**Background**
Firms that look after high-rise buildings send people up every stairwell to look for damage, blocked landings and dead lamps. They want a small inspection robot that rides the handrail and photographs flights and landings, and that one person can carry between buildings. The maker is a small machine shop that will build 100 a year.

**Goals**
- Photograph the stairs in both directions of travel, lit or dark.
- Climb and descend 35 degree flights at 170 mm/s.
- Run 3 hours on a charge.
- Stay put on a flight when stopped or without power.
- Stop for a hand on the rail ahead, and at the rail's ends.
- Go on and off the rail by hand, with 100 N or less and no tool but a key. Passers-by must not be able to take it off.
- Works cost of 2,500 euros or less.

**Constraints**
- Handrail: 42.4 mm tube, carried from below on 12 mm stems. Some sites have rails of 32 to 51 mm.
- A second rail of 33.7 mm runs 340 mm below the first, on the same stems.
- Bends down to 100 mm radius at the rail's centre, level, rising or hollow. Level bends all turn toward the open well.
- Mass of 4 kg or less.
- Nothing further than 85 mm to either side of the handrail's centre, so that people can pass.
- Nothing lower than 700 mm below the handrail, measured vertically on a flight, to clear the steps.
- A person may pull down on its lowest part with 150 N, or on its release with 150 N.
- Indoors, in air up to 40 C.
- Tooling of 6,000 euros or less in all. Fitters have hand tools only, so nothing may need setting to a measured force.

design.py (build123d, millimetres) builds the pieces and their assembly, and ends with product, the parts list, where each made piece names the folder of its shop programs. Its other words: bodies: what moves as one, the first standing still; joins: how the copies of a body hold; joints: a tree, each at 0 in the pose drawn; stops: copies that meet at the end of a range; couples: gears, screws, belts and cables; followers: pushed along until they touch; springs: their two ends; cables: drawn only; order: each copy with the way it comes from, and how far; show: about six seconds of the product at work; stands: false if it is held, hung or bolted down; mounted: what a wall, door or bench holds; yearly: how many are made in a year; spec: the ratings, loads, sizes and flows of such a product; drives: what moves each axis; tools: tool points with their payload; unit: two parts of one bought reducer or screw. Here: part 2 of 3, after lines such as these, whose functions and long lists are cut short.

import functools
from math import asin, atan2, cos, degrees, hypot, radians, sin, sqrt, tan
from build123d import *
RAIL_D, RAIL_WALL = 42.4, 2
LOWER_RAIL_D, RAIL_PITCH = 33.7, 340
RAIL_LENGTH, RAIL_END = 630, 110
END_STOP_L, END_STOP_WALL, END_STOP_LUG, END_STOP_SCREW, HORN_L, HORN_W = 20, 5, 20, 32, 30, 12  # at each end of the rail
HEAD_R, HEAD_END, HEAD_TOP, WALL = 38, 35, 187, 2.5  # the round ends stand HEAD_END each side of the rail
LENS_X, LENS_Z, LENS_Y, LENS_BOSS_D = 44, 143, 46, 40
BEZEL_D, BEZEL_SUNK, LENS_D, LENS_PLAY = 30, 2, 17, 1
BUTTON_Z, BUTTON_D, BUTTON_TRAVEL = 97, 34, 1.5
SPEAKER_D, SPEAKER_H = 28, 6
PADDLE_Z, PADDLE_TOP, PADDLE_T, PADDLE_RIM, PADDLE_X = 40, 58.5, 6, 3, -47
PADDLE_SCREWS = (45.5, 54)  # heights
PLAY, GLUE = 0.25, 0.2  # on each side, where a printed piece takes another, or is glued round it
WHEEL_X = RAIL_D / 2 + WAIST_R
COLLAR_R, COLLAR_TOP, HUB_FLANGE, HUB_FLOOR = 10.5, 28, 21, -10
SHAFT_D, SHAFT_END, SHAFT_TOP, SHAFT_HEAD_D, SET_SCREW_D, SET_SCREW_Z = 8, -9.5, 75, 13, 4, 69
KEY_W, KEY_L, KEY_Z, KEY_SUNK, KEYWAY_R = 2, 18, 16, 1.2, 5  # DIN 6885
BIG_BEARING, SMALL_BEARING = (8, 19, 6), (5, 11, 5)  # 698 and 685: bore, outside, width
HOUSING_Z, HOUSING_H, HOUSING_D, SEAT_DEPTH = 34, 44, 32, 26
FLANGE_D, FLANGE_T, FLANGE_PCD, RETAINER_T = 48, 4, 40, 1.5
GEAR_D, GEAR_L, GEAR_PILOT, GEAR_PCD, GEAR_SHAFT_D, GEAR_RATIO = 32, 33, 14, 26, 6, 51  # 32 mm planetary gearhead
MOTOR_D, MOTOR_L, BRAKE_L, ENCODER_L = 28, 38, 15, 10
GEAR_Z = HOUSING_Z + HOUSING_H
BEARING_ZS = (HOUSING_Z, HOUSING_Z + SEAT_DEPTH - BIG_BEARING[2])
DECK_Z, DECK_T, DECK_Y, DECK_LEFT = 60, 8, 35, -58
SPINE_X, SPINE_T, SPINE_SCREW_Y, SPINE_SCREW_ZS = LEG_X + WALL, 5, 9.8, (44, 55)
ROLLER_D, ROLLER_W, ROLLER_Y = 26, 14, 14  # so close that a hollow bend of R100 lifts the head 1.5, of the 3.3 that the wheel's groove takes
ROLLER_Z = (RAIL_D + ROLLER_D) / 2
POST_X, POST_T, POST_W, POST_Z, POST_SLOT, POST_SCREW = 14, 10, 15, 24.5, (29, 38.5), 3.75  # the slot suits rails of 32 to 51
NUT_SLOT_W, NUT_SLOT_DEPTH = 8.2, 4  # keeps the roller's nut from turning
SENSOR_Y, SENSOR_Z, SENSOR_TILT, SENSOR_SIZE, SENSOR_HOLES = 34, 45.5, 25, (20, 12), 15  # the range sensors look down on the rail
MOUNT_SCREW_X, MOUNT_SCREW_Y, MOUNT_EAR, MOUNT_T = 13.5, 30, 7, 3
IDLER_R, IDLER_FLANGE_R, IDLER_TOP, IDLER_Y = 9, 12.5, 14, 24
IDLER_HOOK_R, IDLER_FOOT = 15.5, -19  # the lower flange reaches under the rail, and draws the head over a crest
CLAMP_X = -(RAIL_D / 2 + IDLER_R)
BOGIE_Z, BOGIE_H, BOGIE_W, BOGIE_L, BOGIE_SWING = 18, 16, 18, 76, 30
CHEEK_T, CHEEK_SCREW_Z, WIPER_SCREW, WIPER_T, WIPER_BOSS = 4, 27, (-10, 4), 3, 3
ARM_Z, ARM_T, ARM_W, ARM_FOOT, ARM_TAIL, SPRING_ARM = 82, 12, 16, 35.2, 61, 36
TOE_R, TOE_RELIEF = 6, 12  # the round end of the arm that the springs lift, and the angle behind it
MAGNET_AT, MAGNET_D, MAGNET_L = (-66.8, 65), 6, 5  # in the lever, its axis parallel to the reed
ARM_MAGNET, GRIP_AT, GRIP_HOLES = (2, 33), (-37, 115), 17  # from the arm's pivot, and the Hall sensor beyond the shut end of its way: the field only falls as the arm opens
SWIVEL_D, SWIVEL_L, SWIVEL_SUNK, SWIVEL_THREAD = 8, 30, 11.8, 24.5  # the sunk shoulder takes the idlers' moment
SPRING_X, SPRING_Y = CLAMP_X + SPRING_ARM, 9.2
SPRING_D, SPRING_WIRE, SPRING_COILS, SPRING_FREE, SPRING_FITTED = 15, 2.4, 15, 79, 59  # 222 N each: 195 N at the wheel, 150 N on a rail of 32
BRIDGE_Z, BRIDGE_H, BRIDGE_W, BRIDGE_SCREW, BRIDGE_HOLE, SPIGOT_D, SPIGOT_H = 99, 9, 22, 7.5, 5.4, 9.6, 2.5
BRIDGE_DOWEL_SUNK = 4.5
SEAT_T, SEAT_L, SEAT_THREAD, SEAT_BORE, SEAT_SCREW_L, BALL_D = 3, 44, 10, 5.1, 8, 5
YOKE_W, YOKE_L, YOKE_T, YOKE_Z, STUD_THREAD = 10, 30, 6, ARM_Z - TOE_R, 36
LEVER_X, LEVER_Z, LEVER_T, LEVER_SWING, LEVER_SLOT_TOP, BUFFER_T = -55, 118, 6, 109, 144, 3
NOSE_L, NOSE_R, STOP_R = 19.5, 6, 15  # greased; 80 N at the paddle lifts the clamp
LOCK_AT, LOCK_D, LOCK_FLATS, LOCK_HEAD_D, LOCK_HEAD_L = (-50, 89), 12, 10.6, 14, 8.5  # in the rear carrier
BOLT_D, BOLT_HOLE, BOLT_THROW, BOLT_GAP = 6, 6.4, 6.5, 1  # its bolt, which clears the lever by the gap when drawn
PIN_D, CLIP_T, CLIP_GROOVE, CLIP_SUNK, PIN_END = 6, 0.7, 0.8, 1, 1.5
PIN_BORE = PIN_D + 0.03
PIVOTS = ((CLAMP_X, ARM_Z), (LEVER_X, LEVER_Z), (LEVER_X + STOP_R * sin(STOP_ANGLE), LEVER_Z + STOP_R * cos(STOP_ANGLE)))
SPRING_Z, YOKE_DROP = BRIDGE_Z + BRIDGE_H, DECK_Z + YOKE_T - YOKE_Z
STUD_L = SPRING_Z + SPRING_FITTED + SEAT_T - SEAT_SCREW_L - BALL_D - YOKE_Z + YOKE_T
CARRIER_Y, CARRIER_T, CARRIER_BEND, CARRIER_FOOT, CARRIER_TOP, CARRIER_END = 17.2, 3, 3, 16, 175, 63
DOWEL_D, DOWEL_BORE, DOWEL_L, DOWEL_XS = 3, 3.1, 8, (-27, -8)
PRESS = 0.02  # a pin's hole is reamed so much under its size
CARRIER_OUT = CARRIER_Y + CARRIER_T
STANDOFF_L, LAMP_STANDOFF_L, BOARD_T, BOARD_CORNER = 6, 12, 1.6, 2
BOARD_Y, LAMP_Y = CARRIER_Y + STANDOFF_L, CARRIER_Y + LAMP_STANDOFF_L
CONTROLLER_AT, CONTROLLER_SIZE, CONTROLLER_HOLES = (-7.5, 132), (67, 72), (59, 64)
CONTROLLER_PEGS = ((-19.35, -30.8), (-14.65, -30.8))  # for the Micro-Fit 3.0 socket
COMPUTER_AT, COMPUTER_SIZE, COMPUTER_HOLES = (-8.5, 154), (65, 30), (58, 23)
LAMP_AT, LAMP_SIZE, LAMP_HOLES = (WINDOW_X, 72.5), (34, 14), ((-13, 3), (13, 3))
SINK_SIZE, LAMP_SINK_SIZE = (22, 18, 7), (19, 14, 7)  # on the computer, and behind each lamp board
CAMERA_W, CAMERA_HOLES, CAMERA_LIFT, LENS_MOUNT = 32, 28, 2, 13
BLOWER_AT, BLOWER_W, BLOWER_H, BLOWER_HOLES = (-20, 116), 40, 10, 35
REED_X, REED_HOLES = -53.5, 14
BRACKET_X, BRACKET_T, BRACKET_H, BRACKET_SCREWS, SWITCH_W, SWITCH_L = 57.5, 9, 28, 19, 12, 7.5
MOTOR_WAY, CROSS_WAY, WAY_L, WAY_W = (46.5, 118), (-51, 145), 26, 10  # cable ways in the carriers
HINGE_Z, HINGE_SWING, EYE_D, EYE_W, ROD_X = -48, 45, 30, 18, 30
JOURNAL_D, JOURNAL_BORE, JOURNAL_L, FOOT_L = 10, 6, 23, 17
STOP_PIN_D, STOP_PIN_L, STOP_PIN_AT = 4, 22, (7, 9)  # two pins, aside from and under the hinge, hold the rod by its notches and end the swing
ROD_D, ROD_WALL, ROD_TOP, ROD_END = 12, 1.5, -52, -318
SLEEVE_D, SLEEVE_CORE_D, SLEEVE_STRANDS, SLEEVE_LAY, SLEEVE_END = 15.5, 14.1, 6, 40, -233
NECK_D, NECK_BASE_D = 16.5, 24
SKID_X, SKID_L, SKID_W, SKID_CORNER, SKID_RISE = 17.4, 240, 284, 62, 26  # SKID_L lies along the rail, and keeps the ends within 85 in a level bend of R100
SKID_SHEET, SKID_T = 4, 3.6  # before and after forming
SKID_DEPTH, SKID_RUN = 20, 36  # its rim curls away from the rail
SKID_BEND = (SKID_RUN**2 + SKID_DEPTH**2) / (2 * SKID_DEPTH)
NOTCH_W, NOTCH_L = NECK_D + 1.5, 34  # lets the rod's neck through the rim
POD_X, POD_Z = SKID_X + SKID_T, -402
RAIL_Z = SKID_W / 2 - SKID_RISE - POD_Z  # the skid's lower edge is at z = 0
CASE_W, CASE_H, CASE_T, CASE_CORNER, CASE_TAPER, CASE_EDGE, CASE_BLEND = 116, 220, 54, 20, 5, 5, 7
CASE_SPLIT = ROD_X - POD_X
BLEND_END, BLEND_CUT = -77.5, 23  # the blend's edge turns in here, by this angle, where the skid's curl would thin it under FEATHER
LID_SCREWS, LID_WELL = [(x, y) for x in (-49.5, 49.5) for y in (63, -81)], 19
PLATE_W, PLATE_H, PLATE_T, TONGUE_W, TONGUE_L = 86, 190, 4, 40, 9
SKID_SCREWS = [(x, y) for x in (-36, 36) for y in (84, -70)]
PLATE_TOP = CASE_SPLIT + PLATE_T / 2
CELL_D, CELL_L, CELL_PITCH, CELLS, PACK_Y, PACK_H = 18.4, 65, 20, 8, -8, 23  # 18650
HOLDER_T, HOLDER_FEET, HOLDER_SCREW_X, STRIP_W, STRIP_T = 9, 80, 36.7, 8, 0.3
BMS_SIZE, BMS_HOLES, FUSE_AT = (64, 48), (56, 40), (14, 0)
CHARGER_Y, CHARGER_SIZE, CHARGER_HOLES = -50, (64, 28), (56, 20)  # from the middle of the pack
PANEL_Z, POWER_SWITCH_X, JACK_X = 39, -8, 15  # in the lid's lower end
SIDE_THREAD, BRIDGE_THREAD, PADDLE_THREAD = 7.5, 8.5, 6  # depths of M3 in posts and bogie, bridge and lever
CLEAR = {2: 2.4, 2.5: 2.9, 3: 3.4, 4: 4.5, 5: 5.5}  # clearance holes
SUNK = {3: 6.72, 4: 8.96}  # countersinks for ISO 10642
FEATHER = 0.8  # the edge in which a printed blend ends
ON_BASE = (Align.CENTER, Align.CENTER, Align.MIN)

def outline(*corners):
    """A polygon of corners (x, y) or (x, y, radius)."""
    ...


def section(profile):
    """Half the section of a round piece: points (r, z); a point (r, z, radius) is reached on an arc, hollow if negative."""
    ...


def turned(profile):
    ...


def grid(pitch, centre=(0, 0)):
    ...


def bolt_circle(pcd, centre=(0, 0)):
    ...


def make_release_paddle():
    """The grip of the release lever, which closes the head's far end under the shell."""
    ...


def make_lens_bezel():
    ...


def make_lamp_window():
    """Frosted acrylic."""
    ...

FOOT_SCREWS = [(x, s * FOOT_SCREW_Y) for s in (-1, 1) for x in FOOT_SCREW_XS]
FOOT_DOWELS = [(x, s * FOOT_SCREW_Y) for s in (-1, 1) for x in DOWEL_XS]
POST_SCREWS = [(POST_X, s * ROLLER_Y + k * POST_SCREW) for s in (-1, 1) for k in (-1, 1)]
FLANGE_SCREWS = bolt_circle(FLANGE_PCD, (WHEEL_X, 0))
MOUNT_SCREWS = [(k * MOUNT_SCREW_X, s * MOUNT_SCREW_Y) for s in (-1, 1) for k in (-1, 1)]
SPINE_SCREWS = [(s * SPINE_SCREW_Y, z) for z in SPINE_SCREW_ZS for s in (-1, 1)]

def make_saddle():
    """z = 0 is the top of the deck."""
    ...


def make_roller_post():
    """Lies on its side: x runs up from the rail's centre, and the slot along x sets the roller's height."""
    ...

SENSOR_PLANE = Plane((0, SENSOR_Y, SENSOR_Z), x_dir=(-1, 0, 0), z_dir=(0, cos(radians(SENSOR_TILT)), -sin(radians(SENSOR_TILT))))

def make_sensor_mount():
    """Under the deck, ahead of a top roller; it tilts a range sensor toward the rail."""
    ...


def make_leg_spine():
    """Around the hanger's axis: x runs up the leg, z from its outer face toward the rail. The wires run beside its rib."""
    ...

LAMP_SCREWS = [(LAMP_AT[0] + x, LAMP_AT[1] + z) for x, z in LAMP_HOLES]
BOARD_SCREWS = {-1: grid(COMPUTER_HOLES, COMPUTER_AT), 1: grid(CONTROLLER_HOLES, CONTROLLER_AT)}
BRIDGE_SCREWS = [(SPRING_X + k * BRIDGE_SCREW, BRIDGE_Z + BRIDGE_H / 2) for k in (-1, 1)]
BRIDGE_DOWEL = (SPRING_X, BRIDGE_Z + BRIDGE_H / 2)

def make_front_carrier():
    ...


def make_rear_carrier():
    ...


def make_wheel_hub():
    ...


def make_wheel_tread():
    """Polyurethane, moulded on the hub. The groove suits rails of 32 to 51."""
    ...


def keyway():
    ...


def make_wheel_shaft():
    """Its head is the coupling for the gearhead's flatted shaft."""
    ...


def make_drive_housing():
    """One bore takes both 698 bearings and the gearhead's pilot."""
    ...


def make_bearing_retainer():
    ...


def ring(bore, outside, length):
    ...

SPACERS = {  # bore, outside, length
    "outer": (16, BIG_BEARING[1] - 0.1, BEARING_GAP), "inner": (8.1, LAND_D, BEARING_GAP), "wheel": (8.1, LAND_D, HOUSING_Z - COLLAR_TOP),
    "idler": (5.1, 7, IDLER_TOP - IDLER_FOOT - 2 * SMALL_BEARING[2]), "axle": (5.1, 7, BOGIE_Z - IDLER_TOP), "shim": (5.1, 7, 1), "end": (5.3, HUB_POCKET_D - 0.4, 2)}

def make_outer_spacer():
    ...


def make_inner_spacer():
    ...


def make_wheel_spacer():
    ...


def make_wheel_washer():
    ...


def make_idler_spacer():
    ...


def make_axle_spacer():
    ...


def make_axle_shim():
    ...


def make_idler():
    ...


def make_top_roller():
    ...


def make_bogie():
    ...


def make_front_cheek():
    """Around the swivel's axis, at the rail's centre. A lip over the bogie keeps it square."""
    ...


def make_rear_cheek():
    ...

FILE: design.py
def make_wiper():
    """Felt ahead of an idler, which the rail squeezes by 1 mm"""
    with BuildPart() as part:
        with BuildSketch():
            add(outline((-15, -9, 2), (13, -9), (13, 9), (-15, 9, 2)))
            with Locations((-CLAMP_X, 0)):
                Circle(RAIL_D / 2 - 1, mode=Mode.SUBTRACT)
            with Locations(WIPER_SCREW):
                Circle(1.2, mode=Mode.SUBTRACT)
        extrude(amount=WIPER_T)
    return part.part


def arm_outline():
    """Around the pivot: the foot, the toe that the springs lift, and the tail that the lever pushes."""
    w, foot, tip, relief = ARM_W / 2, ARM_FOOT - ARM_Z, SPRING_ARM + TOE_R, tan(radians(TOE_RELIEF))
    toe = -TOE_R / cos(radians(TOE_RELIEF)) - TOE_R * relief
    return outline((-w, foot), (w, foot), (w, toe + (tip - w) * relief, 10), (tip, toe, TOE_R), (tip, 7, 5), (w + 1, 15, 6), (2.5, ARM_TAIL, 3), (-w, ARM_TAIL, 3))


def make_clamp_arm():
    with BuildPart() as part:
        extrude(arm_outline(), ARM_T, dir=(0, 0, 1))
        Hole(PIN_D / 2 + 1, ARM_T)
        with Locations(ARM_MAGNET):
            Hole(MAGNET_BORE / 2, MAGNET_L)
        with Locations(Plane((0, ARM_FOOT - ARM_Z, ARM_T / 2), z_dir=(0, -1, 0))):
            CounterBoreHole(3, SWIVEL_D / 2, SWIVEL_SUNK, SWIVEL_THREAD)
    return part.part


def yoke_outline():
    with BuildSketch() as sketch:
        RectangleRounded(YOKE_W, YOKE_L, 2)
    return sketch.sketch


def make_spring_yoke():
    """Hangs from the springs on two studs, under the arm's toe."""
    with BuildPart() as part:
        extrude(yoke_outline(), YOKE_T)
        with GridLocations(0, 2 * SPRING_Y, 1, 2):
            Hole(2.5, YOKE_T)
    return part.part


def make_spring_bridge():
    with BuildPart() as part:
        Box(BRIDGE_W, 2 * CARRIER_Y, BRIDGE_H, align=ON_BASE)
        with GridLocations(0, 2 * SPRING_Y, 1, 2):
            Cylinder(SPIGOT_D / 2, BRIDGE_H + SPIGOT_H, align=ON_BASE)
            Hole(BRIDGE_HOLE / 2, 2 * BRIDGE_H)
        with Locations([Plane((k * BRIDGE_SCREW, s * CARRIER_Y, BRIDGE_H / 2), z_dir=(0, s, 0)) for s in (-1, 1) for k in (-1, 1)]):
            Hole(1.5, BRIDGE_THREAD)
        with Locations([Plane((0, s * CARRIER_Y, BRIDGE_H / 2), z_dir=(0, s, 0)) for s in (-1, 1)]):
            Hole((DOWEL_D - PRESS) / 2, CARRIER_Y - SPRING_Y)
    return part.part


SEAT_OUTSIDE = [(SPIGOT_D / 2 - 0.4, -SEAT_L), (SPIGOT_D / 2, 0.4 - SEAT_L), (SPIGOT_D / 2, 0), (SPRING_D / 2, 0), (SPRING_D / 2, SEAT_T)]
SEAT_TOP_THREAD = SEAT_SCREW_L + 2


def make_spring_seat():
    """A sleeve nut, long enough to start on its stud while the spring is free. It is run down by the screw in its top, until the ball under that meets the stud."""
    with BuildPart() as part:
        revolve(section(SEAT_OUTSIDE + [(0, SEAT_T), (0, -SEAT_L)]), axis=Axis.Z)
        Hole(2.5, SEAT_L)
        with Locations((0, 0, SEAT_T)):
            CounterBoreHole(SEAT_BORE / 2, 3, SEAT_TOP_THREAD, SEAT_T + SEAT_L - SEAT_THREAD)
    return part.part


def make_spring_stud():
    """Threaded M5 at both ends, and plain where it slides in the bridge; z = 0 is flush with the yoke's underside."""
    return dowel(5, STUD_L)


def make_clamp_spring():
    return ring(SPRING_D - 2 * SPRING_WIRE, SPRING_D, SPRING_FITTED)


PIN_GRIP = CARRIER_OUT + 0.3  # where the grooves begin
PIN_HALF = PIN_GRIP + CLIP_T + PIN_END
PIN_CHAMFER = [(PIN_D / 2, PIN_HALF - 0.4), (PIN_D / 2 - 0.4, PIN_HALF)]


def make_pivot_pin():
    """With a groove for a DIN 6799 clip at each end."""
    r, floor = PIN_D / 2, (PIN_D - CLIP_SUNK) / 2
    half = [(r, PIN_GRIP), (floor, PIN_GRIP), (floor, PIN_GRIP + CLIP_GROOVE), (r, PIN_GRIP + CLIP_GROOVE), *PIN_CHAMFER, (0, PIN_HALF)]
    return turned([(r, -z) for r, z in half[::-1]] + half)


LEVER_BACK = -HEAD_END - HEAD_R + PADDLE_T - LEVER_X
MAGNET_SEAT, MAGNET_BORE = (MAGNET_AT[0] - LEVER_X, MAGNET_AT[1] - LEVER_Z), MAGNET_D + 0.1
LOCK_SEAT = (LOCK_AT[0] - LEVER_X, LOCK_AT[1] - LEVER_Z)


def lever_outline():
    """Around its pivot, folded: it lies flush in the shell, its nose points up beside the arm's tail, and a tab takes the lock's bolt."""
    flush, front, step, end = LEVER_BACK - PADDLE_T + 0.3, DECK_LEFT - BUFFER_T - LEVER_X, PADDLE_TOP + 0.5 - LEVER_Z, PADDLE_Z + 1 - LEVER_Z
    with BuildSketch() as sketch:
        add(outline((flush, step), (LEVER_BACK, step), (LEVER_BACK, end), (front, end, 2), (front, -14, 10), (1, -5), (1, -flush), (flush, -flush, -flush - 1)))
        Circle(6.5)
        SlotCenterPoint((0, NOSE_L / 2), (0, 0), 2 * NOSE_R)
        with Locations(LOCK_SEAT):
            Circle(BOLT_HOLE)
            Rectangle(LOCK_SEAT[0] - LEVER_BACK, 2 * BOLT_HOLE, align=(Align.MAX, Align.CENTER))
    return sketch.sketch


def make_release_lever():
    with BuildPart() as part:
        extrude(lever_outline(), LEVER_T, dir=(0, 0, 1))
        Hole(PIN_BORE / 2, LEVER_T)
        with Locations(MAGNET_SEAT):
            Hole(MAGNET_BORE / 2, LEVER_T)
        with Locations(LOCK_SEAT):
            Hole(BOLT_HOLE / 2, LEVER_T)
        with Locations([Plane((LEVER_BACK, z - LEVER_Z, LEVER_T / 2), z_dir=(-1, 0, 0)) for z in PADDLE_SCREWS]):
            Hole(1.5, PADDLE_THREAD + 1)
    return part.part


# ---------------------------------------------------------------- hanger and pod

CIRCLIP_Z, CIRCLIP_GROOVE = EYE_W / 2 + FOOT_L + 3.6, (9.6, 1.1)  # DIN 471
EYE_BORE_END, ROD_SOCKET_D = -2, ROD_D + 0.05
JOURNAL_R, JOURNAL_END = JOURNAL_D / 2 - 0.02, EYE_W / 2 + JOURNAL_L
ROD_PINS = [(s * STOP_PIN_AT[0], -STOP_PIN_AT[1]) for s in (-1, 1)]
EYE_OUTSIDE = [(EYE_D / 2 - 1.5, -EYE_W / 2), (EYE_D / 2, 1.5 - EYE_W / 2, 1.5), (EYE_D / 2, EYE_W / 2 - 0.5), (EYE_D / 2 - 0.5, EYE_W / 2), (JOURNAL_R, EYE_W / 2),
               (JOURNAL_R, JOURNAL_END - 0.4), (JOURNAL_R - 0.4, JOURNAL_END)]


def make_hanger_eye():
    """Its journal is hollow for the cables. The rod leaves toward -y."""
    with BuildPart() as part:
        revolve(section(EYE_OUTSIDE + [(0, JOURNAL_END), (0, -EYE_W / 2)]), axis=Axis.Z)
        with BuildSketch(Plane.XY.offset(CIRCLIP_Z)):
            Circle(JOURNAL_D)
            Circle(CIRCLIP_GROOVE[0] / 2, mode=Mode.SUBTRACT)
        extrude(amount=CIRCLIP_GROOVE[1], mode=Mode.SUBTRACT)
        with Locations((0, 0, JOURNAL_END)):
            CounterSinkHole(JOURNAL_BORE / 2, JOURNAL_BORE / 2 + 0.5, JOURNAL_END - EYE_BORE_END, 90)
        with Locations(Plane((0, -EYE_D / 2, 0), z_dir=(0, -1, 0))):
            CounterBoreHole(ROD_D / 2 - ROD_WALL, ROD_SOCKET_D / 2, EYE_D / 2 + ROD_TOP - HINGE_Z, EYE_D / 2 + 2)
        with Locations(ROD_PINS):
            Hole((STOP_PIN_D - PRESS) / 2, EYE_W)
    return part.part


def make_hanger_rod():
    """z = 0 is its upper end. The pins lie in notches of its wall, and leave its bore to the wires."""
    with BuildPart() as part:
        with BuildSketch():
            Circle(ROD_D / 2)
            Circle(ROD_D / 2 - ROD_WALL, mode=Mode.SUBTRACT)
        extrude(amount=ROD_END - ROD_TOP)
        with Locations(Plane.YZ * Pos(0, HINGE_Z - ROD_TOP)), Locations(ROD_PINS):
            Hole(STOP_PIN_D / 2 + 0.05, ROD_D)
    return part.part


def make_rod_sleeve():
    """Six strands with a right-hand lay; z = 0 is its lower end. The rod in it is stiff, so that the pod keeps the head upright."""
    length, strand = HINGE_Z - EYE_D / 2 - SLEEVE_END, 3.2
    with BuildSketch() as sketch:
        with PolarLocations(SLEEVE_D / 2 - strand, SLEEVE_STRANDS):
            Circle(strand)
        Circle(SLEEVE_CORE_D / 2)
    with BuildPart() as part:
        for turn in range(4):
            piece = Solid.extrude_linear_with_rotation(sketch.face(), (0, 0, 0), (0, 0, length / 4), 90 * length / SLEEVE_LAY)
            add(piece.moved(Pos(Z=turn * length / 4) * Rot(Z=turn * 90 * length / SLEEVE_LAY)), clean=False)
        Hole(ROD_D / 2 + GLUE, length)
    return part.part


def case_size(z, inset=0.0):
    drawn = z * tan(radians(CASE_TAPER)) + inset
    return CASE_W - 2 * drawn, CASE_H - 2 * drawn, CASE_CORNER - drawn


def dish(inset=0.0, height=2 * SKID_BEND):
    """The skid's sliding face, drawn in by inset and filled."""
    radius = SKID_BEND - inset
    with BuildPart() as part:
        with BuildSketch(Plane.XY.offset(inset)):
            RectangleRounded(SKID_L + 2 * (radius - SKID_RUN), SKID_W + 2 * (radius - SKID_RUN), SKID_CORNER + radius - SKID_RUN)
        extrude(amount=2 * SKID_BEND)
        fillet(part.edges().group_by(Axis.Z)[0], radius)
        split(bisect_by=Plane.XY.offset(height), keep=Keep.BOTTOM)
    return part.part


def case_body(inset=0.0):
    """It blends into the skid, and its lower end follows the skid's rim."""
    with BuildPart() as part:
        with BuildSketch(Plane.XY.offset(inset)):
            RectangleRounded(*case_size(inset, inset))
        extrude(amount=CASE_T - 2 * inset, taper=CASE_TAPER)
        fillet(part.edges().group_by(Axis.Z)[-1], CASE_EDGE - inset)
        if not inset:
            with BuildSketch():
                RectangleRounded(*case_size(0, -CASE_BLEND))
            extrude(amount=FEATHER)
            fillet(part.faces().filter_by(Plane.XY).sort_by(Axis.Z)[1].inner_wires()[0].edges(), CASE_BLEND)
        add(Pos(0, SKID_RISE + 0.6, -SKID_T) * dish(SKID_T + inset), mode=Mode.INTERSECT)
    return part.part


def case_end(way, x, z):
    """A place on the outside of the case's upper (1) or lower (-1) end."""
    return Plane((x, way * case_size(z)[1] / 2, z), x_dir=(1, 0, 0), z_dir=(0, way * cos(radians(CASE_TAPER)), sin(radians(CASE_TAPER))))


LID_BOSS_X, LID_BOSS_W, NECK_SPIGOT_D = PLATE_W / 2 + 0.5, 11, ROD_D + 2.5


def lid_bosses(grow=0.0):
    with BuildSketch() as sketch:
        with Locations([((LID_BOSS_X + 15) * (1 if x > 0 else -1), y) for x, y in LID_SCREWS]):
            RectangleRounded(30 + 2 * grow, LID_BOSS_W + 2 * grow, 4)
    return sketch.sketch


@functools.cache
def case_shell():
    with BuildPart() as part:
        add(case_body())
        with BuildPart(mode=Mode.SUBTRACT):
            add(case_body(WALL))
            extrude(lid_bosses(), CASE_T, mode=Mode.SUBTRACT)
        with Locations(Plane((0, CASE_H / 2, CASE_SPLIT), z_dir=(0, 1, 0))):
            Hole(NECK_SPIGOT_D / 2 + PLAY, 2 * WALL)
        with Locations(case_end(1, 0, CASE_SPLIT)):
            Cylinder(NECK_BASE_D / 2 + PLAY, 2 * CASE_BLEND, align=ON_BASE, mode=Mode.SUBTRACT)
    return part.part


def make_battery_case():
    with BuildPart() as part:
        add(case_shell())
        split(bisect_by=Plane.XY.offset(CASE_SPLIT), keep=Keep.BOTTOM)
        # the blend's lower corners end in a blunt edge
        for side in (-1, 1):
            split(bisect_by=Plane((side * (CASE_W / 2 + CASE_BLEND), BLEND_END, 0), z_dir=(-side * cos(radians(BLEND_CUT)), sin(radians(BLEND_CUT)), 0)))
        # a lip along each side locates the lid
        inner = case_size(CASE_SPLIT + 2.5, WALL + PLAY)[0] / 2
        for side in (-1, 1):
            with Locations((side * (inner - 0.8), -13, 1)):
                Box(1.6, 120, CASE_SPLIT + 1.5, align=ON_BASE)
            with Locations((side * (inner + 0.5), -13, 1)):
                Box(2, 120, CASE_SPLIT - 1, align=ON_BASE)
        with Locations(SKID_SCREWS):
            Cylinder(6, CASE_SPLIT - PLATE_T / 2, align=ON_BASE)
            Hole(CLEAR[4] / 2, CASE_SPLIT)
        with Locations([(x, y, CASE_SPLIT) for x, y in LID_SCREWS]):
            Hole(2, 7.5)
    return part.part


def make_battery_lid():
    with BuildPart() as part:
        add(case_shell())
        split(bisect_by=Plane.XY.offset(CASE_SPLIT))
        with BuildSketch(Plane.XY.offset(LID_WELL)):
            with Locations([(x + (10 if x > 0 else -10), y) for x, y in LID_SCREWS]):
                SlotCenterToCenter(20, 6.5)
        extrude(amount=CASE_T, mode=Mode.SUBTRACT)
        with Locations(LID_SCREWS):
            Hole(CLEAR[3] / 2, LID_WELL)
        with Locations(case_end(-1, POWER_SWITCH_X, PANEL_Z)):
            Box(19 + 2 * PLAY, 12.7 + 2 * PLAY, 4 * WALL, mode=Mode.SUBTRACT)
        with Locations(case_end(-1, JACK_X, PANEL_Z)):
            Hole(4 + PLAY, 2 * WALL)
    return part.part


NECK_Z = POD_Z + case_size(CASE_SPLIT)[1] / 2


def make_pod_neck():
    """z = 0 is where the rod enters the case."""
    top, base, waist = SLEEVE_END - NECK_Z, NECK_BASE_D / 2, NECK_D / 2
    with BuildPart() as part:
        revolve(section([(0, -2), (base, -2), (base, 1.5), (waist, 8, -8), (waist, top), (0, top)]), axis=Axis.Z)
        split(bisect_by=Plane((0, 0, 0), z_dir=(sin(radians(CASE_TAPER)), 0, cos(radians(CASE_TAPER)))))
        split(bisect_by=Plane.YZ.offset(PLAY - CASE_SPLIT))
        Cylinder(NECK_SPIGOT_D / 2, 2 * WALL)
        Hole(ROD_D / 2 + GLUE, top)
    return part.part


HOLDER_SCREWS = grid((2 * HOLDER_SCREW_X, HOLDER_FEET), (0, PACK_Y))
PACK_SCREWS = grid(BMS_HOLES) + grid(CHARGER_HOLES, (0, CHARGER_Y))


def plate_outline():
    """The rod is welded into the tongue's slot, which runs on as a way for the cables."""
    end = ROD_END - POD_Z
    with BuildSketch() as sketch:
        RectangleRounded(PLATE_W, PLATE_H, 10)
        with Locations((0, PLATE_H / 2)):
            RectangleRounded(TONGUE_W, 2 * TONGUE_L, 6)
        with Locations((0, end)):
            Rectangle(ROD_D + 0.3, PLATE_H, align=(Align.CENTER, Align.MIN), mode=Mode.SUBTRACT)
            SlotCenterToCenter(16, ROD_D - 2 * ROD_WALL, rotation=90, mode=Mode.SUBTRACT)
    return sketch.sketch


def make_pod_spine():
    with BuildPart() as part:
        extrude(plate_outline(), PLATE_T)
        with Locations(SKID_SCREWS):
            Hole(2, PLATE_T)
        with Locations(HOLDER_SCREWS):
            Hole(1.5, PLATE_T)
    return part.part


def make_cell_holder():
    """Around the middle of the pack, on the spine. It has the holes for the boards at both ends, and so serves either side."""
    with BuildPart() as part:
        with BuildSketch(Plane.YZ.offset(CELL_L / 2 - HOLDER_T)):
            with Locations((0, PACK_H / 2)):
                RectangleRounded(CELLS * CELL_PITCH + 3, PACK_H, 4)
                with GridLocations(CELL_PITCH, 0, CELLS, 1):
                    Circle(CELL_D / 2 + GLUE, mode=Mode.SUBTRACT)
        extrude(amount=HOLDER_T)
        with Locations([(HOLDER_SCREW_X, k * HOLDER_FEET / 2) for k in (-1, 1)]):
            Box(2 * (HOLDER_SCREW_X - CELL_L / 2), 10, 2, align=ON_BASE)
            Hole(CLEAR[3] / 2, 2)
        with Locations([(x, k * y, PACK_H) for x, y in PACK_SCREWS if x > 0 > y for k in (-1, 1)]):
            Hole(0.85, 6)
    return part.part


def strip(cells):
    with BuildPart() as part:
        with BuildSketch():
            RectangleRounded((cells - 1) * CELL_PITCH + 10, STRIP_W, 2)
        extrude(amount=STRIP_T)
    return part.part


def make_link_strip():
    return strip(4)


def make_end_strip():
    return strip(2)


SKID_HOLES = [(x, y - SKID_RISE) for x, y in SKID_SCREWS]


def skid_notch():
    with BuildSketch() as sketch:
        with Locations((0, SKID_W / 2)):
            SlotOverall(2 * NOTCH_L, NOTCH_W, rotation=90)
    return sketch.sketch


def make_skid():
    """z = 0 slides on the lower rail."""
    with BuildPart() as part:
        add(dish(height=SKID_DEPTH))
        add(dish(SKID_T), mode=Mode.SUBTRACT)
        extrude(skid_notch(), SKID_DEPTH, mode=Mode.SUBTRACT)
        with Locations(SKID_HOLES), Locations(Rot(X=180)):
            CounterSinkHole(CLEAR[4] / 2, SUNK[4] / 2, SKID_T, 90)
    return part.part


def make_end_stop():
    """A slit collar round the rail's axis, y up. Its horn passes under the range sensor and meets a top roller"""
    root, top, tip = RAIL_D / 2 + END_STOP_WALL / 2, ROLLER_Z + 3, END_STOP_L + HORN_L
    with BuildPart() as part:
        with BuildSketch():
            Circle(RAIL_D / 2 + END_STOP_WALL)
            with Locations((0, 5 - END_STOP_SCREW)):
                RectangleRounded(END_STOP_LUG, 21, 2)
            Circle(RAIL_D / 2, mode=Mode.SUBTRACT)
            Rectangle(2, RAIL_D, align=(Align.CENTER, Align.MAX), mode=Mode.SUBTRACT)
        extrude(amount=END_STOP_L)
        extrude(Plane.YZ * outline((root, 0), (top, 0, 5), (top, tip, 1), (top - 8, tip, 1), (root, END_STOP_L)), HORN_W / 2, both=True)
        with Locations(Plane.YZ * Pos(-END_STOP_SCREW, END_STOP_L / 2)):
            Hole(CLEAR[4] / 2, END_STOP_LUG)
    return part.part


# ---------------------------------------------------------------- circuit boards

def board(size, holes, pegs=()):
    with BuildPart() as part:
        with BuildSketch():
            RectangleRounded(*size, BOARD_CORNER)
            with Locations(*holes):
                Circle(1.35, mode=Mode.SUBTRACT)
            for peg in pegs:
                with Locations(peg):
                    Circle(1.5, mode=Mode.SUBTRACT)
        extrude(amount=BOARD_T)
    return part.part


def make_controller_board():
    return board(CONTROLLER_SIZE, grid(CONTROLLER_HOLES), CONTROLLER_PEGS)


def make_lamp_board():
    return board(LAMP_SIZE, LAMP_HOLES)


# ---------------------------------------------------------------- bought units

def make_gearhead():
    """z = 0 is its mounting face, as for all parts of the gearmotor but the brake's disc and the encoder's magnet."""
    with BuildPart() as part:
        revolve(section([(3.03, -2), (GEAR_PILOT / 2 - 0.02, -2), (GEAR_PILOT / 2 - 0.02, 0), (GEAR_D / 2, 0), (GEAR_D / 2, GEAR_L), (4, GEAR_L), (4, GEAR_L - 2),
                         (13, GEAR_L - 2), (13, 9), (3.03, 9)]), axis=Axis.Z)
        with Locations(bolt_circle(GEAR_PCD)):
            Hole(1.5, 6)
    return part.part


def make_gearhead_output():
    end = SHAFT_TOP - GEAR_Z - 11
    with BuildPart() as part:
        revolve(section([(0, end), (2.6, end), (3, end + 0.4), (3, 9.05), (12, 9.05), (12, GEAR_L - 2.05), (3.5, GEAR_L - 2.05), (3.5, GEAR_L - 9), (0, GEAR_L - 9)]), axis=Axis.Z)
        with Locations((0, -2.5, end)):
            Box(6, 1, 11, align=(Align.CENTER, Align.MAX, Align.MIN), mode=Mode.SUBTRACT)
    return part.part


MOTOR_TOP = GEAR_L + MOTOR_L
BRAKE_TOP = MOTOR_TOP + BRAKE_L


def can(z, length, wall, lead, closed=False):
    """A round case on the motor's axis, with the socket of its lead toward the angle given."""
    r = MOTOR_D / 2
    with BuildPart() as part:
        with Locations((0, 0, z)):
            Cylinder(r, length, align=ON_BASE)
        chamfer(part.edges().filter_by(GeomType.CIRCLE), 0.5)
        with Locations((0, 0, z + wall)):
            Cylinder(r - 2, length - 2 * wall, align=ON_BASE, mode=Mode.SUBTRACT)
        with Locations((0, 0, z)):
            Hole(1.53, length - wall * closed)
        with Locations(Rot(Z=lead) * Pos(r + 0.5, 0, z + length - 6)):
            Box(3, 8, 5)
    return part.part


def make_motor():
    return can(GEAR_L, MOTOR_L, 4, 0)


def make_brake():
    return can(MOTOR_TOP, BRAKE_L, 5.5, 0)


def make_encoder():
    return can(BRAKE_TOP, ENCODER_L, 2, 90, closed=True)


def make_motor_rotor():
    """Sun pinion, armature and the rear shaft for brake and encoder."""
    return turned([(0, GEAR_L - 8.5), (3, GEAR_L - 8.5), (3, GEAR_L - 2.5), (1.5, GEAR_L - 2.5), (1.5, GEAR_L + 4.05), (4, GEAR_L + 4.05), (4, GEAR_L + 6), (11.5, GEAR_L + 6),
                   (11.5, MOTOR_TOP - 11), (4, MOTOR_TOP - 11), (4, MOTOR_TOP - 4.05), (1.5, MOTOR_TOP - 4.05), (1.5, BRAKE_TOP + 7), (0, BRAKE_TOP + 7)])


def make_brake_disc():
    return ring(3, 22, 3.6)


def make_encoder_magnet():
    return ring(3, 14, 3)


def make_camera():
    """A board on four spacers, with an M12 x 0.5 lens holder."""
    with BuildPart() as part:
        with BuildSketch(Plane.XY.offset(CAMERA_LIFT)):
            RectangleRounded(CAMERA_W, CAMERA_W, 2)
        extrude(amount=BOARD_T)
        with Locations((0, 0, CAMERA_LIFT + BOARD_T)):
            Box(16, 16, 4, align=ON_BASE)
            Cylinder(7.5, LENS_MOUNT - CAMERA_LIFT - BOARD_T, align=ON_BASE)
            with Locations((0, 13)):
                Box(14, 4, 2, align=ON_BASE)
        with Locations((0, 0, LENS_MOUNT)):
            Hole(6, 8)
        with GridLocations(CAMERA_HOLES, CAMERA_HOLES, 2, 2):
            Cylinder(1.9, CAMERA_LIFT, align=ON_BASE)
            Hole(1.1, 5)
    return part.part


def make_lens():
    face = LENS_Y - CARRIER_OUT - LENS_MOUNT + 0.5
    return turned([(0, -6), (6, -6), (6, 3), (7, 3), (7, face - 6), (LENS_D / 2, face - 5), (LENS_D / 2, face), (0, face + 2.5, 15.7)])


def make_computer():
    with BuildPart() as part:
        add(board(COMPUTER_SIZE, grid(COMPUTER_HOLES)))
        with Locations((0, 0, BOARD_T)):
            Box(15, 15, 1.2, align=ON_BASE)
            with Locations((-20, -1)):
                Box(12, 12, 1.6, align=ON_BASE)
            with Locations((30, 0), (21, 0)):
                Box(4, 15, 2, align=ON_BASE)
            with Locations((-18, 12), (-6, 12), (8, 12)):
                Box(9, 4, 3, align=ON_BASE)
    return part.part


def heat_sink(width, length, height):
    with BuildPart() as part:
        Box(width, length, height, align=ON_BASE)
        with Locations((0, 0, 1.5)), GridLocations(3, 0, width // 3, 1):
            Box(2, length, height, align=ON_BASE, mode=Mode.SUBTRACT)
    return part.part


def make_blower():
    """Draws along z and blows toward +y."""
    with BuildPart() as part:
        with BuildSketch():
            RectangleRounded(BLOWER_W, BLOWER_W, 2.5)
        extrude(amount=BLOWER_H)
        with Locations((0, 0, 1.5)):
            Cylinder(17, BLOWER_H - 2.5, align=ON_BASE, mode=Mode.SUBTRACT)
            Cylinder(13, BLOWER_H, align=ON_BASE, mode=Mode.SUBTRACT)
            Box(27, BLOWER_W, BLOWER_H - 2.5, align=(Align.CENTER, Align.MIN, Align.MIN), mode=Mode.SUBTRACT)
            Cylinder(8, 7, align=ON_BASE)
            with PolarLocations(11.5, 15):
                Box(9, 0.8, 6, rotation=(0, 0, 15), align=ON_BASE)
        with GridLocations(BLOWER_HOLES, BLOWER_HOLES, 2, 2):
            Hole(1.1, 3)
            with Locations((0, 0, 3)):
                Box(5.4, 5.4, BLOWER_H, align=ON_BASE, mode=Mode.SUBTRACT)
    return part.part


def make_speaker():
    return turned([(0, -SPEAKER_H), (7, -SPEAKER_H), (7, -4), (SPEAKER_D / 2, -2.5), (SPEAKER_D / 2, 0), (SPEAKER_D / 2 - 2, 0), (4, -2), (0, -1.2)])


def make_antenna():
    with BuildPart() as part:
        Box(40, 12, 0.8, align=ON_BASE)
    return part.part

def make_clamp_switch():
    with BuildPart() as part:
        Box(23, 14, 3, align=ON_BASE)
        with Locations((0, -3.7)):
            Box(23, 6.6, 6, align=ON_BASE)
        with Locations((0, 3)), GridLocations(REED_HOLES, 0, 2, 1):
            Hole(1.6, 3)
    return part.part


def make_grip_sensor():
    with BuildPart() as part:
        with BuildSketch():
            RectangleRounded(25, 11, 2)
        extrude(amount=3)
        with GridLocations(GRIP_HOLES, 0, 2, 1):
            Hole(1.6, 3)
    return part.part


def make_range_sensor():
    with BuildPart() as part:
        with BuildSketch():
            RectangleRounded(*SENSOR_SIZE, 1)
        extrude(amount=BOARD_T)
        with Locations((0, 0, BOARD_T)):
            Box(6.4, 3, 1.6, align=ON_BASE)
        with GridLocations(SENSOR_HOLES, 0, 2, 1):
            Hole(1.2, BOARD_T)
    return part.part


LOCK_NOSE = LEVER_T / 2 + BOLT_GAP - CARRIER_OUT
BOLT_COLLAR = LOCK_NOSE + 6


def make_lever_lock():
    """z = 0 is under its head, as for its bolt."""
    with BuildPart() as part:
        revolve(section([(0, LOCK_NOSE), (LOCK_D / 2 - 0.5, LOCK_NOSE), (LOCK_D / 2, LOCK_NOSE + 0.5), (LOCK_D / 2, 0), (0, 0)]), axis=Axis.Z)
        Box(LOCK_FLATS, LOCK_D, -2 * LOCK_NOSE, mode=Mode.INTERSECT)
        Cylinder(LOCK_HEAD_D / 2, LOCK_HEAD_L, align=ON_BASE)
        chamfer(part.edges().group_by(Axis.Z)[-1], 0.8)
        with Locations((0, 0, LOCK_HEAD_L)):
            Box(1.6, 6, 12, mode=Mode.SUBTRACT)
        with Locations((0, 0, LOCK_NOSE)):
            Hole(BOLT_D / 2 + 0.05, BOLT_COLLAR - LOCK_NOSE)
        with Locations((0, 0, BOLT_COLLAR)):
            Cylinder(BOLT_D / 2 + 1.05, 2 + BOLT_THROW, align=ON_BASE, mode=Mode.SUBTRACT)
    return part.part


def make_lock_bolt():
    """The folding lever meets its bevel."""
    tip = LOCK_NOSE - BOLT_THROW
    with BuildPart() as part:
        with Locations((0, 0, tip)):
            Cylinder(BOLT_D / 2, BOLT_COLLAR - tip, align=ON_BASE)
        with Locations((0, 0, BOLT_COLLAR)):
            Cylinder(BOLT_D / 2 + 1, 2, align=ON_BASE)
        split(bisect_by=Plane((0.5 - BOLT_D / 2, 0, tip), z_dir=(-1, 0, 1)))
    return part.part


def make_stop_switch():
    """z = 0 is its front face."""
    with BuildPart() as part:
        with Locations((0, 0, -SWITCH_L)):
            Box(SWITCH_W, SWITCH_W, SWITCH_L, align=ON_BASE)
        with Locations((0, SWITCH_W / 2 + 1.5, -4.5)):
            Box(5, 3, 0.6)
        with Locations((0, 0, -6.5)):
            Box(8.1, 8.1, 5.5, align=ON_BASE, mode=Mode.SUBTRACT)
        Hole(2.05, 1)
    return part.part


def make_stop_plunger():
    with BuildPart() as part:
        with Locations((0, 0, -5)):
            Box(8, 8, 4, align=ON_BASE)
            Cylinder(2, 10 + BUTTON_TRAVEL, align=ON_BASE)
    return part.part


def make_protection_board():
    with BuildPart() as part:
        add(board(BMS_SIZE, grid(BMS_HOLES)))
        with Locations((0, 0, BOARD_T)):
            with Locations((-14, 0)), GridLocations(8, 8, 2, 3):
                Box(6, 6, 2, align=ON_BASE)
            with Locations((0, 19)):
                Box(14, 6, 4, align=ON_BASE)
            with Locations(FUSE_AT):
                Box(16, 7, 5, align=ON_BASE)
                with Locations((0, 0, 1)):
                    Box(11, 3.75, 4, align=ON_BASE, mode=Mode.SUBTRACT)
    return part.part


def make_charger():
    with BuildPart() as part:
        add(board(CHARGER_SIZE, grid(CHARGER_HOLES)))
        with Locations((0, 0, BOARD_T)):
            with Locations((12, 0)):
                Box(12, 12, 6, align=ON_BASE)
            with Locations((-8, 0)), GridLocations(9, 9, 3, 2):
                Box(5, 6, 1.5, align=ON_BASE)
    return part.part


def make_fuse():
    with BuildPart() as part:
        Box(11, 3.8, 8.7, align=ON_BASE)
    return part.part


def make_cell():
    r = CELL_D / 2
    return turned([(0, 0), (r - 0.4, 0), (r, 0.5), (r, 63.3), (r - 0.4, 63.8), (3.3, 63.8), (3.3, CELL_L), (0, CELL_L)])


def make_power_switch():
    with BuildPart() as part:
        Box(21, 15, 2, align=ON_BASE)
        with Locations((0, 0, -11)):
            Box(19, 12.7, 11, align=ON_BASE)
        with Locations((0, 0, -17.1)), GridLocations(7, 0, 2, 1):
            Box(0.8, 4.8, 6.1, align=ON_BASE)
        extrude(Plane.XZ * outline((-8.3, 2), (8.3, 2), (8.3, 5.1), (-8.3, 3.1)), 5, both=True)
    return part.part


def make_charge_socket():
    return turned([(0, -13), (3.25, -13), (3.25, -8), (4, -8), (4, 0), (5, 0), (5, 2), (2.8, 2), (2.8, -7), (1, -7), (1, 0), (0, 0)])


def make_rail(d):
    return ring(d - 2 * RAIL_WALL, d, RAIL_LENGTH)


# ---------------------------------------------------------------- standard parts

@functools.cache
def screw(head, d, length):
    """The head bears on z = 0: cap (ISO 4762), button (ISO 7380), sunk (ISO 10642), pan (ISO 7045), tapping, or set (ISO 4026)."""
    r = d / 2
    shank = [(0, -length), (0.2 * r, -length), (r, 0.8 * d - length)] if head == "tapping" else [(0, -length), (0.76 * r, -length), (r, 0.12 * d - length)]
    crown = {"cap": [(r, 0), (r + 0.25 * d + 0.5, 0), (r + 0.25 * d + 0.5, 0.9 * d), (r + 0.16 * d + 0.5, d)],
             "button": [(r, 0), (0.95 * d, 0), (0.95 * d, 0.08 * d), (0.4 * d, 0.55 * d, 1.1 * d)],
             "sunk": [(r, -0.62 * d), (1.12 * d, 0)],
             "pan": [(r, 0), (d, 0), (d, 0.36 * d), (0.6 * d, 0.8 * d)],
             "tapping": [(r, 0), (0.95 * d, 0), (0.95 * d, 0.48 * d), (0.62 * d, 0.83 * d)],
             "set": [(r, 0)]}[head]
    top = crown[-1][1]
    with BuildPart() as part:
        revolve(section(shank + crown + [(0, top)]), axis=Axis.Z)
        with BuildSketch(Plane.XY.offset(top)):
            if head in ("pan", "tapping"):
                Rectangle(d, 0.25 * d)
                Rectangle(0.25 * d, d)
            else:
                RegularPolygon({"cap": 0.8, "set": 0.5}.get(head, 0.62) * r, 6, major_radius=False)
        extrude(amount=-0.45 * d, mode=Mode.SUBTRACT)
    return part.part


def hex_nut(d, flats, height, collar=0.0):
    with BuildPart() as part:
        with BuildSketch():
            RegularPolygon(flats / 2, 6, major_radius=False)
        extrude(amount=height)
        Cylinder(flats / 2 - 0.3, height + collar, align=ON_BASE)
        Hole(d / 2, height + collar)
    return part.part


def bearing_rings(bore, outside, width):
    race = bore + (outside - bore) * 0.32
    return ring(bore, race, width), ring(race + 0.4, outside, width)


def flanged_bush(bore, length, flange):
    """The flange, 1 thick, lies on z = 0."""
    r = bore / 2
    return turned([(r + 0.02, 1 - length), (r + 0.7, 1 - length), (r + 1, 1.4 - length), (r + 1, 0), (flange / 2, 0), (flange / 2, 1), (r + 0.02, 1)])


def open_clip(groove, outside, thickness, gap):
    with BuildPart() as part:
        add(ring(groove, outside, thickness))
        Box(outside, gap, thickness, align=(Align.MIN, Align.CENTER, Align.MIN), mode=Mode.SUBTRACT)
    return part.part


def make_swivel_screw():
    """ISO 7379, 8 x 30 with M6; z = 0 is under its head."""
    with BuildPart() as part:
        revolve(section([(0, -SWIVEL_L - 11), (2.4, -SWIVEL_L - 11), (3, -SWIVEL_L - 10.3), (3, -SWIVEL_L), (3.99, -SWIVEL_L), (3.99, 0), (6.5, 0), (6.5, 5), (6, 5.5), (0, 5.5)]), axis=Axis.Z)
        with BuildSketch(Plane.XY.offset(5.5)):
            RegularPolygon(2, 6, major_radius=False)
        extrude(amount=-3.3, mode=Mode.SUBTRACT)
    return part.part


def make_wheel_key():
    with BuildPart() as part:
        extrude(keyway(), KEY_W)
    return part.part


def make_grommet():
    """z = 0 is the middle of the wall."""
    with BuildPart() as part:
        with BuildSketch():
            SlotOverall(WAY_L + 2, WAY_W + 2)
            SlotOverall(WAY_L - 2, WAY_W - 2, mode=Mode.SUBTRACT)
        extrude(amount=CARRIER_T / 2 + 1, both=True)
        with BuildSketch():
            SlotOverall(WAY_L + 4, WAY_W + 4)
            SlotOverall(WAY_L, WAY_W, mode=Mode.SUBTRACT)
        extrude(amount=CARRIER_T / 2, both=True, mode=Mode.SUBTRACT)
    return part.part


def dowel(d, length):
    """ISO 2338 or ISO 8734."""
    r = d / 2
    return turned([(0, 0), (r - 0.3, 0), (r, 0.3), (r, length - 0.3), (r - 0.3, length), (0, length)])


# ---------------------------------------------------------------- placing

X, Y, Z = Vector(1, 0, 0), Vector(0, 1, 0), Vector(0, 0, 1)
SIDES = (-1, 1)  # front, rear


def at(x=0.0, y=0.0, z=0.0, along=Z, across=None):
    """A place counted from the rail's centre, with the piece's z along and its x across."""
    return Location(Plane((x, y, z + RAIL_Z), x_dir=across or (Y if along.X else X), z_dir=along))


def on_side(side, places, y):
    """Places (x, z) on the front or the rear, facing out, with the piece's y up."""
    return [at(x, side * y, z, side * Y, -side * X) for x, z in places]


def on_both(places, y):
    return [place for side in SIDES for place in on_side(side, places, y)]


POD = at(POD_X, 0, POD_Z, X)
DRIVE = at(WHEEL_X, 0, GEAR_Z)
IDLERS = [at(CLAMP_X, s * IDLER_Y) for s in SIDES]
ROLLERS = [at(0, s * ROLLER_Y, ROLLER_Z, X) for s in SIDES]
ROLLER_BEARINGS = [p * Pos(Z=z) for places, low, high in ((IDLERS, IDLER_FOOT, IDLER_TOP), (ROLLERS, -ROLLER_W / 2, ROLLER_W / 2))
                   for p in places for z in (low, high - SMALL_BEARING[2])]
MOUNTS = [at(across=s * X) for s in SIDES]
END_STOP_YS = (RAIL_END - RAIL_LENGTH, RAIL_END)
END_STOPS = [at(0, y, 0, -s * Y, s * X) for s, y in zip(SIDES, END_STOP_YS)]
LOCK = on_side(1, [LOCK_AT], CARRIER_OUT)[0]
CELL_YS = [PACK_Y + ((CELLS - 1) / 2 - k) * CELL_PITCH for k in range(CELLS)]
CELL_Z, BMS_Z = PLATE_TOP + PACK_H / 2, PLATE_TOP + PACK_H
SWITCH_FACE = BRACKET_X + BRACKET_T / 2


def on_cells(side, first, count):
    return POD * Location(Plane((side * CELL_L / 2, sum(CELL_YS[first:first + count]) / count, CELL_Z), x_dir=Y, z_dir=side * X))


if __name__ == "__main__":
    big_inner, big_outer = bearing_rings(*BIG_BEARING)
    small_inner, small_outer = bearing_rings(*SMALL_BEARING)
    washer_m5, lock_nut, insert = ring(5.3, 10, 1), hex_nut(5, 8, 4.7, 1.5), turned([(1.5, -5), (2, -5), (2, 0), (1.5, 0)])
    bezel, window, post, top_roller, idler, wiper = make_lens_bezel(), make_lamp_window(), make_roller_post(), make_top_roller(), make_idler(), make_wiper()
    idler_spacer, axle_spacer, shim, pivot_pin = make_idler_spacer(), make_axle_spacer(), make_axle_shim(), make_pivot_pin()
    stud, spring, seat, camera, lens, lamp_board = make_spring_stud(), make_clamp_spring(), make_spring_seat(), make_camera(), make_lens(), make_lamp_board()
    cell, holder, link_strip, end_strip = make_cell(), make_cell_holder(), make_link_strip(), make_end_strip()
    arm_bush, swivel_bush, hanger_bush = flanged_bush(PIN_D, 6, 12), flanged_bush(SWIVEL_D, 7.5, 15), flanged_bush(JOURNAL_D, 9, 18)
    pivot_clip, standoff = open_clip(PIN_D - CLIP_SUNK, 11, CLIP_T, 4.1), ring(2.5, 4.2, STANDOFF_L)
    lamp_standoff, grommet, magnet = ring(2.5, 4.2, LAMP_STANDOFF_L), make_grommet(), turned([(0, 0), (MAGNET_D / 2, 0), (MAGNET_D / 2, MAGNET_L), (0, MAGNET_L)])
    sensor_mount, range_sensor, end_stop, lamp_sink = make_sensor_mount(), make_range_sensor(), make_end_stop(), heat_sink(*LAMP_SINK_SIZE)
    arm_spacer, lever_spacer, lock_ring = ring(6.2, 10, 10), ring(6.2, 10, 14), ring(12, 15, 2)
    spring_top = SPRING_Z + SPRING_FITTED

    assembly = Compound(children=[
        at(0, RAIL_END, 0, -Y) * make_rail(RAIL_D),  # Handrail-1
        at(0, RAIL_END, -RAIL_PITCH, -Y) * make_rail(LOWER_RAIL_D),  # Lower rail-1
        *[p * end_stop for p in END_STOPS],  # End stop
        *[p * Plane.YZ.offset(END_STOP_LUG / 2).location * Pos(-END_STOP_SCREW, END_STOP_L / 2) * screw("cap", 4, 25) for p in END_STOPS],  # End stop screw
        *[p * Plane.YZ.offset(-END_STOP_LUG / 2).location * Pos(-END_STOP_SCREW, END_STOP_L / 2, -3.2) * hex_nut(4, 7, 3.2) for p in END_STOPS],  # End stop nut
        # chassis
        at(z=DECK_Z) * make_saddle(),  # Saddle-1
        at(SPINE_X + SPINE_T, 0, HINGE_Z, -X, Z) * make_leg_spine(),  # Leg spine-1
        *[at(SPINE_X + SPINE_T, y, z, X) * screw("sunk", 4, 12) for y, z in SPINE_SCREWS],  # Spine screw
        *[at(x, y, DECK_Z + CARRIER_T - DOWEL_L) * dowel(DOWEL_D, DOWEL_L) for x, y in FOOT_DOWELS],  # Carrier dowel
        at() * make_front_carrier(),  # Front carrier-1
        at() * make_rear_carrier(),  # Rear carrier-1
        *[at(x, y, DECK_Z + CARRIER_T) * screw("button", 4, 10) for x, y in FOOT_SCREWS],  # Carrier screw
        # drive
        at(WHEEL_X, 0, HOUSING_Z) * make_drive_housing(),  # Drive housing-1
        *[at(x, y, DECK_Z + FLANGE_T) * screw("cap", 3, 10) for x, y in FLANGE_SCREWS],  # Flange screw
        at(WHEEL_X, 0, HOUSING_Z - RETAINER_T) * make_bearing_retainer(),  # Bearing retainer-1
        *[at(x, y, HOUSING_Z - RETAINER_T, -Z) * screw("cap", 3, 50) for x, y in bolt_circle(GEAR_PCD, (WHEEL_X, 0))],  # Gearhead screw
        *[at(WHEEL_X, 0, z) * big_inner for z in BEARING_ZS],  # Drive bearing inner
        *[at(WHEEL_X, 0, z) * big_outer for z in BEARING_ZS],  # Drive bearing outer
        at(WHEEL_X, 0, HOUSING_Z + BIG_BEARING[2]) * make_outer_spacer(),  # Outer spacer-1
        at(WHEEL_X, 0, HOUSING_Z + BIG_BEARING[2]) * make_inner_spacer(),  # Inner spacer-1
        at(WHEEL_X, 0, COLLAR_TOP) * make_wheel_spacer(),  # Wheel spacer-1
        at(WHEEL_X) * make_wheel_shaft(),  # Wheel shaft-1
        at(WHEEL_X, -SHAFT_HEAD_D / 2, SET_SCREW_Z, -Y) * screw("set", SET_SCREW_D, 4),  # Coupling screw-1
        at(WHEEL_X + SHAFT_D / 2 - KEY_SUNK, 0, KEY_Z, X) * make_wheel_key(),  # Wheel key-1
        at(WHEEL_X) * make_wheel_hub(),  # Wheel hub-1
        at(WHEEL_X) * make_wheel_tread(),  # Wheel tread-1
        at(WHEEL_X, 0, HUB_FLOOR, -Z) * make_wheel_washer(),  # Wheel washer-1
        at(WHEEL_X, 0, HUB_FLOOR - SPACERS["end"][2], -Z) * screw("cap", 5, 12),  # Wheel screw-1
        DRIVE * make_gearhead(),  # Gearhead-1
        DRIVE * make_gearhead_output(),  # Gearhead output-1
        DRIVE * make_motor(),  # Motor-1
        DRIVE * make_motor_rotor(),  # Motor rotor-1
        DRIVE * make_brake(),  # Brake-1
        DRIVE * Pos(Z=MOTOR_TOP + 5.7) * make_brake_disc(),  # Brake disc-1
        DRIVE * make_encoder(),  # Encoder-1
        DRIVE * Pos(Z=BRAKE_TOP + 3.5) * make_encoder_magnet(),  # Encoder magnet-1
        # idlers and top rollers
        *[p * idler for p in IDLERS],  # Idler
        *[p * top_roller for p in ROLLERS],  # Top roller
        *[p * small_inner for p in ROLLER_BEARINGS],  # Roller bearing inner
        *[p * small_outer for p in ROLLER_BEARINGS],  # Roller bearing outer
        *[p * Pos(Z=IDLER_FOOT + SMALL_BEARING[2]) * idler_spacer for p in IDLERS],  # Idler spacer
        *[p * Pos(Z=IDLER_TOP) * axle_spacer for p in IDLERS],  # Axle spacer
        *[p * Pos(Z=SMALL_BEARING[2] - ROLLER_W / 2) * axle_spacer for p in ROLLERS],  # Axle spacer
        *[p * Pos(Z=IDLER_FOOT - 1) * shim for p in IDLERS],  # Axle shim
        *[p * Pos(Z=z) * shim for p in ROLLERS for z in (-ROLLER_W / 2 - 1, ROLLER_W / 2)],  # Axle shim
        *[p * Pos(Z=IDLER_FOOT - 1) * Rot(X=180) * screw("cap", 5, 50) for p in IDLERS],  # Idler screw
        *[p * Pos(Z=-ROLLER_W / 2 - 1) * Rot(X=180) * screw("button", 5, 30) for p in ROLLERS],  # Roller screw
        *[p * Pos(Z=POST_X - POST_T / 2 - 1) * washer_m5 for p in ROLLERS],  # Roller washer
        *[p * Pos(Z=POST_X + POST_T / 2 - NUT_SLOT_DEPTH) * Rot(Z=90) * lock_nut for p in ROLLERS],  # Roller nut
        *[at(POST_X - POST_T / 2, s * ROLLER_Y, 0, X, Z) * post for s in SIDES],  # Roller post
        *[at(x, y, DECK_Z) * screw("sunk", 3, 14) for x, y in POST_SCREWS],  # Post screw
        # range sensors
        *[p * sensor_mount for p in MOUNTS],  # Sensor mount
        *[at(x, y, DECK_Z - DECK_T - MOUNT_T, -Z) * screw("button", 3, 8) for x, y in MOUNT_SCREWS],  # Mount screw
        *[p * SENSOR_PLANE.location * range_sensor for p in MOUNTS],  # Range sensor
        *[p * SENSOR_PLANE.location * Pos(s * SENSOR_HOLES / 2, 0, BOARD_T) * screw("tapping", 2.2, 6.5) for p in MOUNTS for s in SIDES],  # Sensor screw
        # bogie
        at(CLAMP_X, 0, BOGIE_Z) * make_bogie(),  # Bogie-1
        *[at(CLAMP_X, 0, z, way) * swivel_bush for z, way in ((BOGIE_Z, -Z), (BOGIE_Z + BOGIE_H, Z))],  # Swivel bush
        at(CLAMP_X, 0, BOGIE_Z - 1, -Z) * make_swivel_screw(),  # Swivel screw-1
        at(CLAMP_X) * make_front_cheek(),  # Front cheek-1
        at(CLAMP_X) * make_rear_cheek(),  # Rear cheek-1
        *[p * screw("sunk", 3, 10) for p in on_both([(CLAMP_X, CHEEK_SCREW_Z)], BOGIE_L / 2 + CHEEK_T)],  # Cheek screw
        *[at(CLAMP_X, s * (BOGIE_L / 2 + CHEEK_T + WIPER_T / 2) + WIPER_T / 2, 0, -Y) * wiper for s in SIDES],  # Wiper
        *[p * screw("tapping", 2.2, 9.5) for p in on_both([(CLAMP_X + WIPER_SCREW[0], WIPER_SCREW[1])], BOGIE_L / 2 + CHEEK_T + WIPER_T)],  # Wiper screw
        # clamp arm, springs and release lever
        at(CLAMP_X, ARM_T / 2, ARM_Z, -Y) * make_clamp_arm(),  # Clamp arm-1
        at(CLAMP_X + ARM_MAGNET[0], ARM_T / 2, ARM_Z + ARM_MAGNET[1], -Y) * magnet,  # Arm magnet-1
        *[p * arm_bush for p in on_both(PIVOTS[:1], ARM_T / 2)],  # Arm bush
        *[p * pivot_pin for p in on_side(1, PIVOTS, 0)],  # Pivot pin
        *[p * pivot_clip for p in on_both(PIVOTS, PIN_GRIP)],  # Pivot clip
        *[p * arm_spacer for p in on_both(PIVOTS[:1], ARM_T / 2 + 1.1)],  # Arm spacer
        *[p * lever_spacer for p in on_both(PIVOTS[1:2], LEVER_T / 2 + 0.1)],  # Lever spacer
        at(SPRING_X, 0, YOKE_Z - YOKE_T) * make_spring_yoke(),  # Spring yoke-1
        *[at(SPRING_X, s * SPRING_Y, YOKE_Z - YOKE_T) * stud for s in SIDES],  # Spring stud
        at(SPRING_X, 0, BRIDGE_Z) * make_spring_bridge(),  # Spring bridge-1
        *[p * dowel(DOWEL_D, DOWEL_L) for p in on_both([BRIDGE_DOWEL], CARRIER_Y - BRIDGE_DOWEL_SUNK)],  # Bridge dowel
        *[p * screw("sunk", 3, 10) for p in on_both(BRIDGE_SCREWS, CARRIER_OUT)],  # Bridge screw
        *[at(SPRING_X, s * SPRING_Y, SPRING_Z) * spring for s in SIDES],  # Clamp spring
        *[at(SPRING_X, s * SPRING_Y, spring_top) * seat for s in SIDES],  # Spring seat
        *[at(SPRING_X, s * SPRING_Y, spring_top + SEAT_T) * screw("button", 6, SEAT_SCREW_L) for s in SIDES],  # Seat screw
        *[at(SPRING_X, s * SPRING_Y, spring_top + SEAT_T - SEAT_SCREW_L - BALL_D / 2) * Sphere(BALL_D / 2) for s in SIDES],  # Seat ball
        at(LEVER_X, LEVER_T / 2, LEVER_Z, -Y) * make_release_lever(),  # Release lever-1
        at(MAGNET_AT[0], -MAGNET_L / 2, MAGNET_AT[1], Y) * magnet,  # Lever magnet-1
        at(DECK_LEFT, 0, DECK_Z - DECK_T / 2, X) * turned([(0, -BUFFER_T), (3.35, -BUFFER_T), (4, 0), (0, 0)]),  # Lever buffer-1
        LOCK * make_lever_lock(),  # Lever lock-1
        LOCK * make_lock_bolt(),  # Lock bolt-1
        LOCK * Pos(Z=-CARRIER_T - 2.5) * hex_nut(LOCK_D, 14, 2.5),  # Lock nut-1
        at(-HEAD_END) * make_release_paddle(),  # Release paddle-1
        *[at(-HEAD_END - HEAD_R, 0, z, -X) * screw("sunk", 3, 10) for z in PADDLE_SCREWS],  # Paddle screw
        # electrics of the head
        *[p * standoff for s in SIDES for p in on_side(s, BOARD_SCREWS[s], CARRIER_Y)],  # Standoff
        *[p * screw("button", 2.5, 6) for s in SIDES for p in on_side(s, BOARD_SCREWS[s], BOARD_Y + BOARD_T)],  # Board screw
        *[p * lamp_standoff for p in on_both(LAMP_SCREWS, CARRIER_Y)],  # Lamp standoff
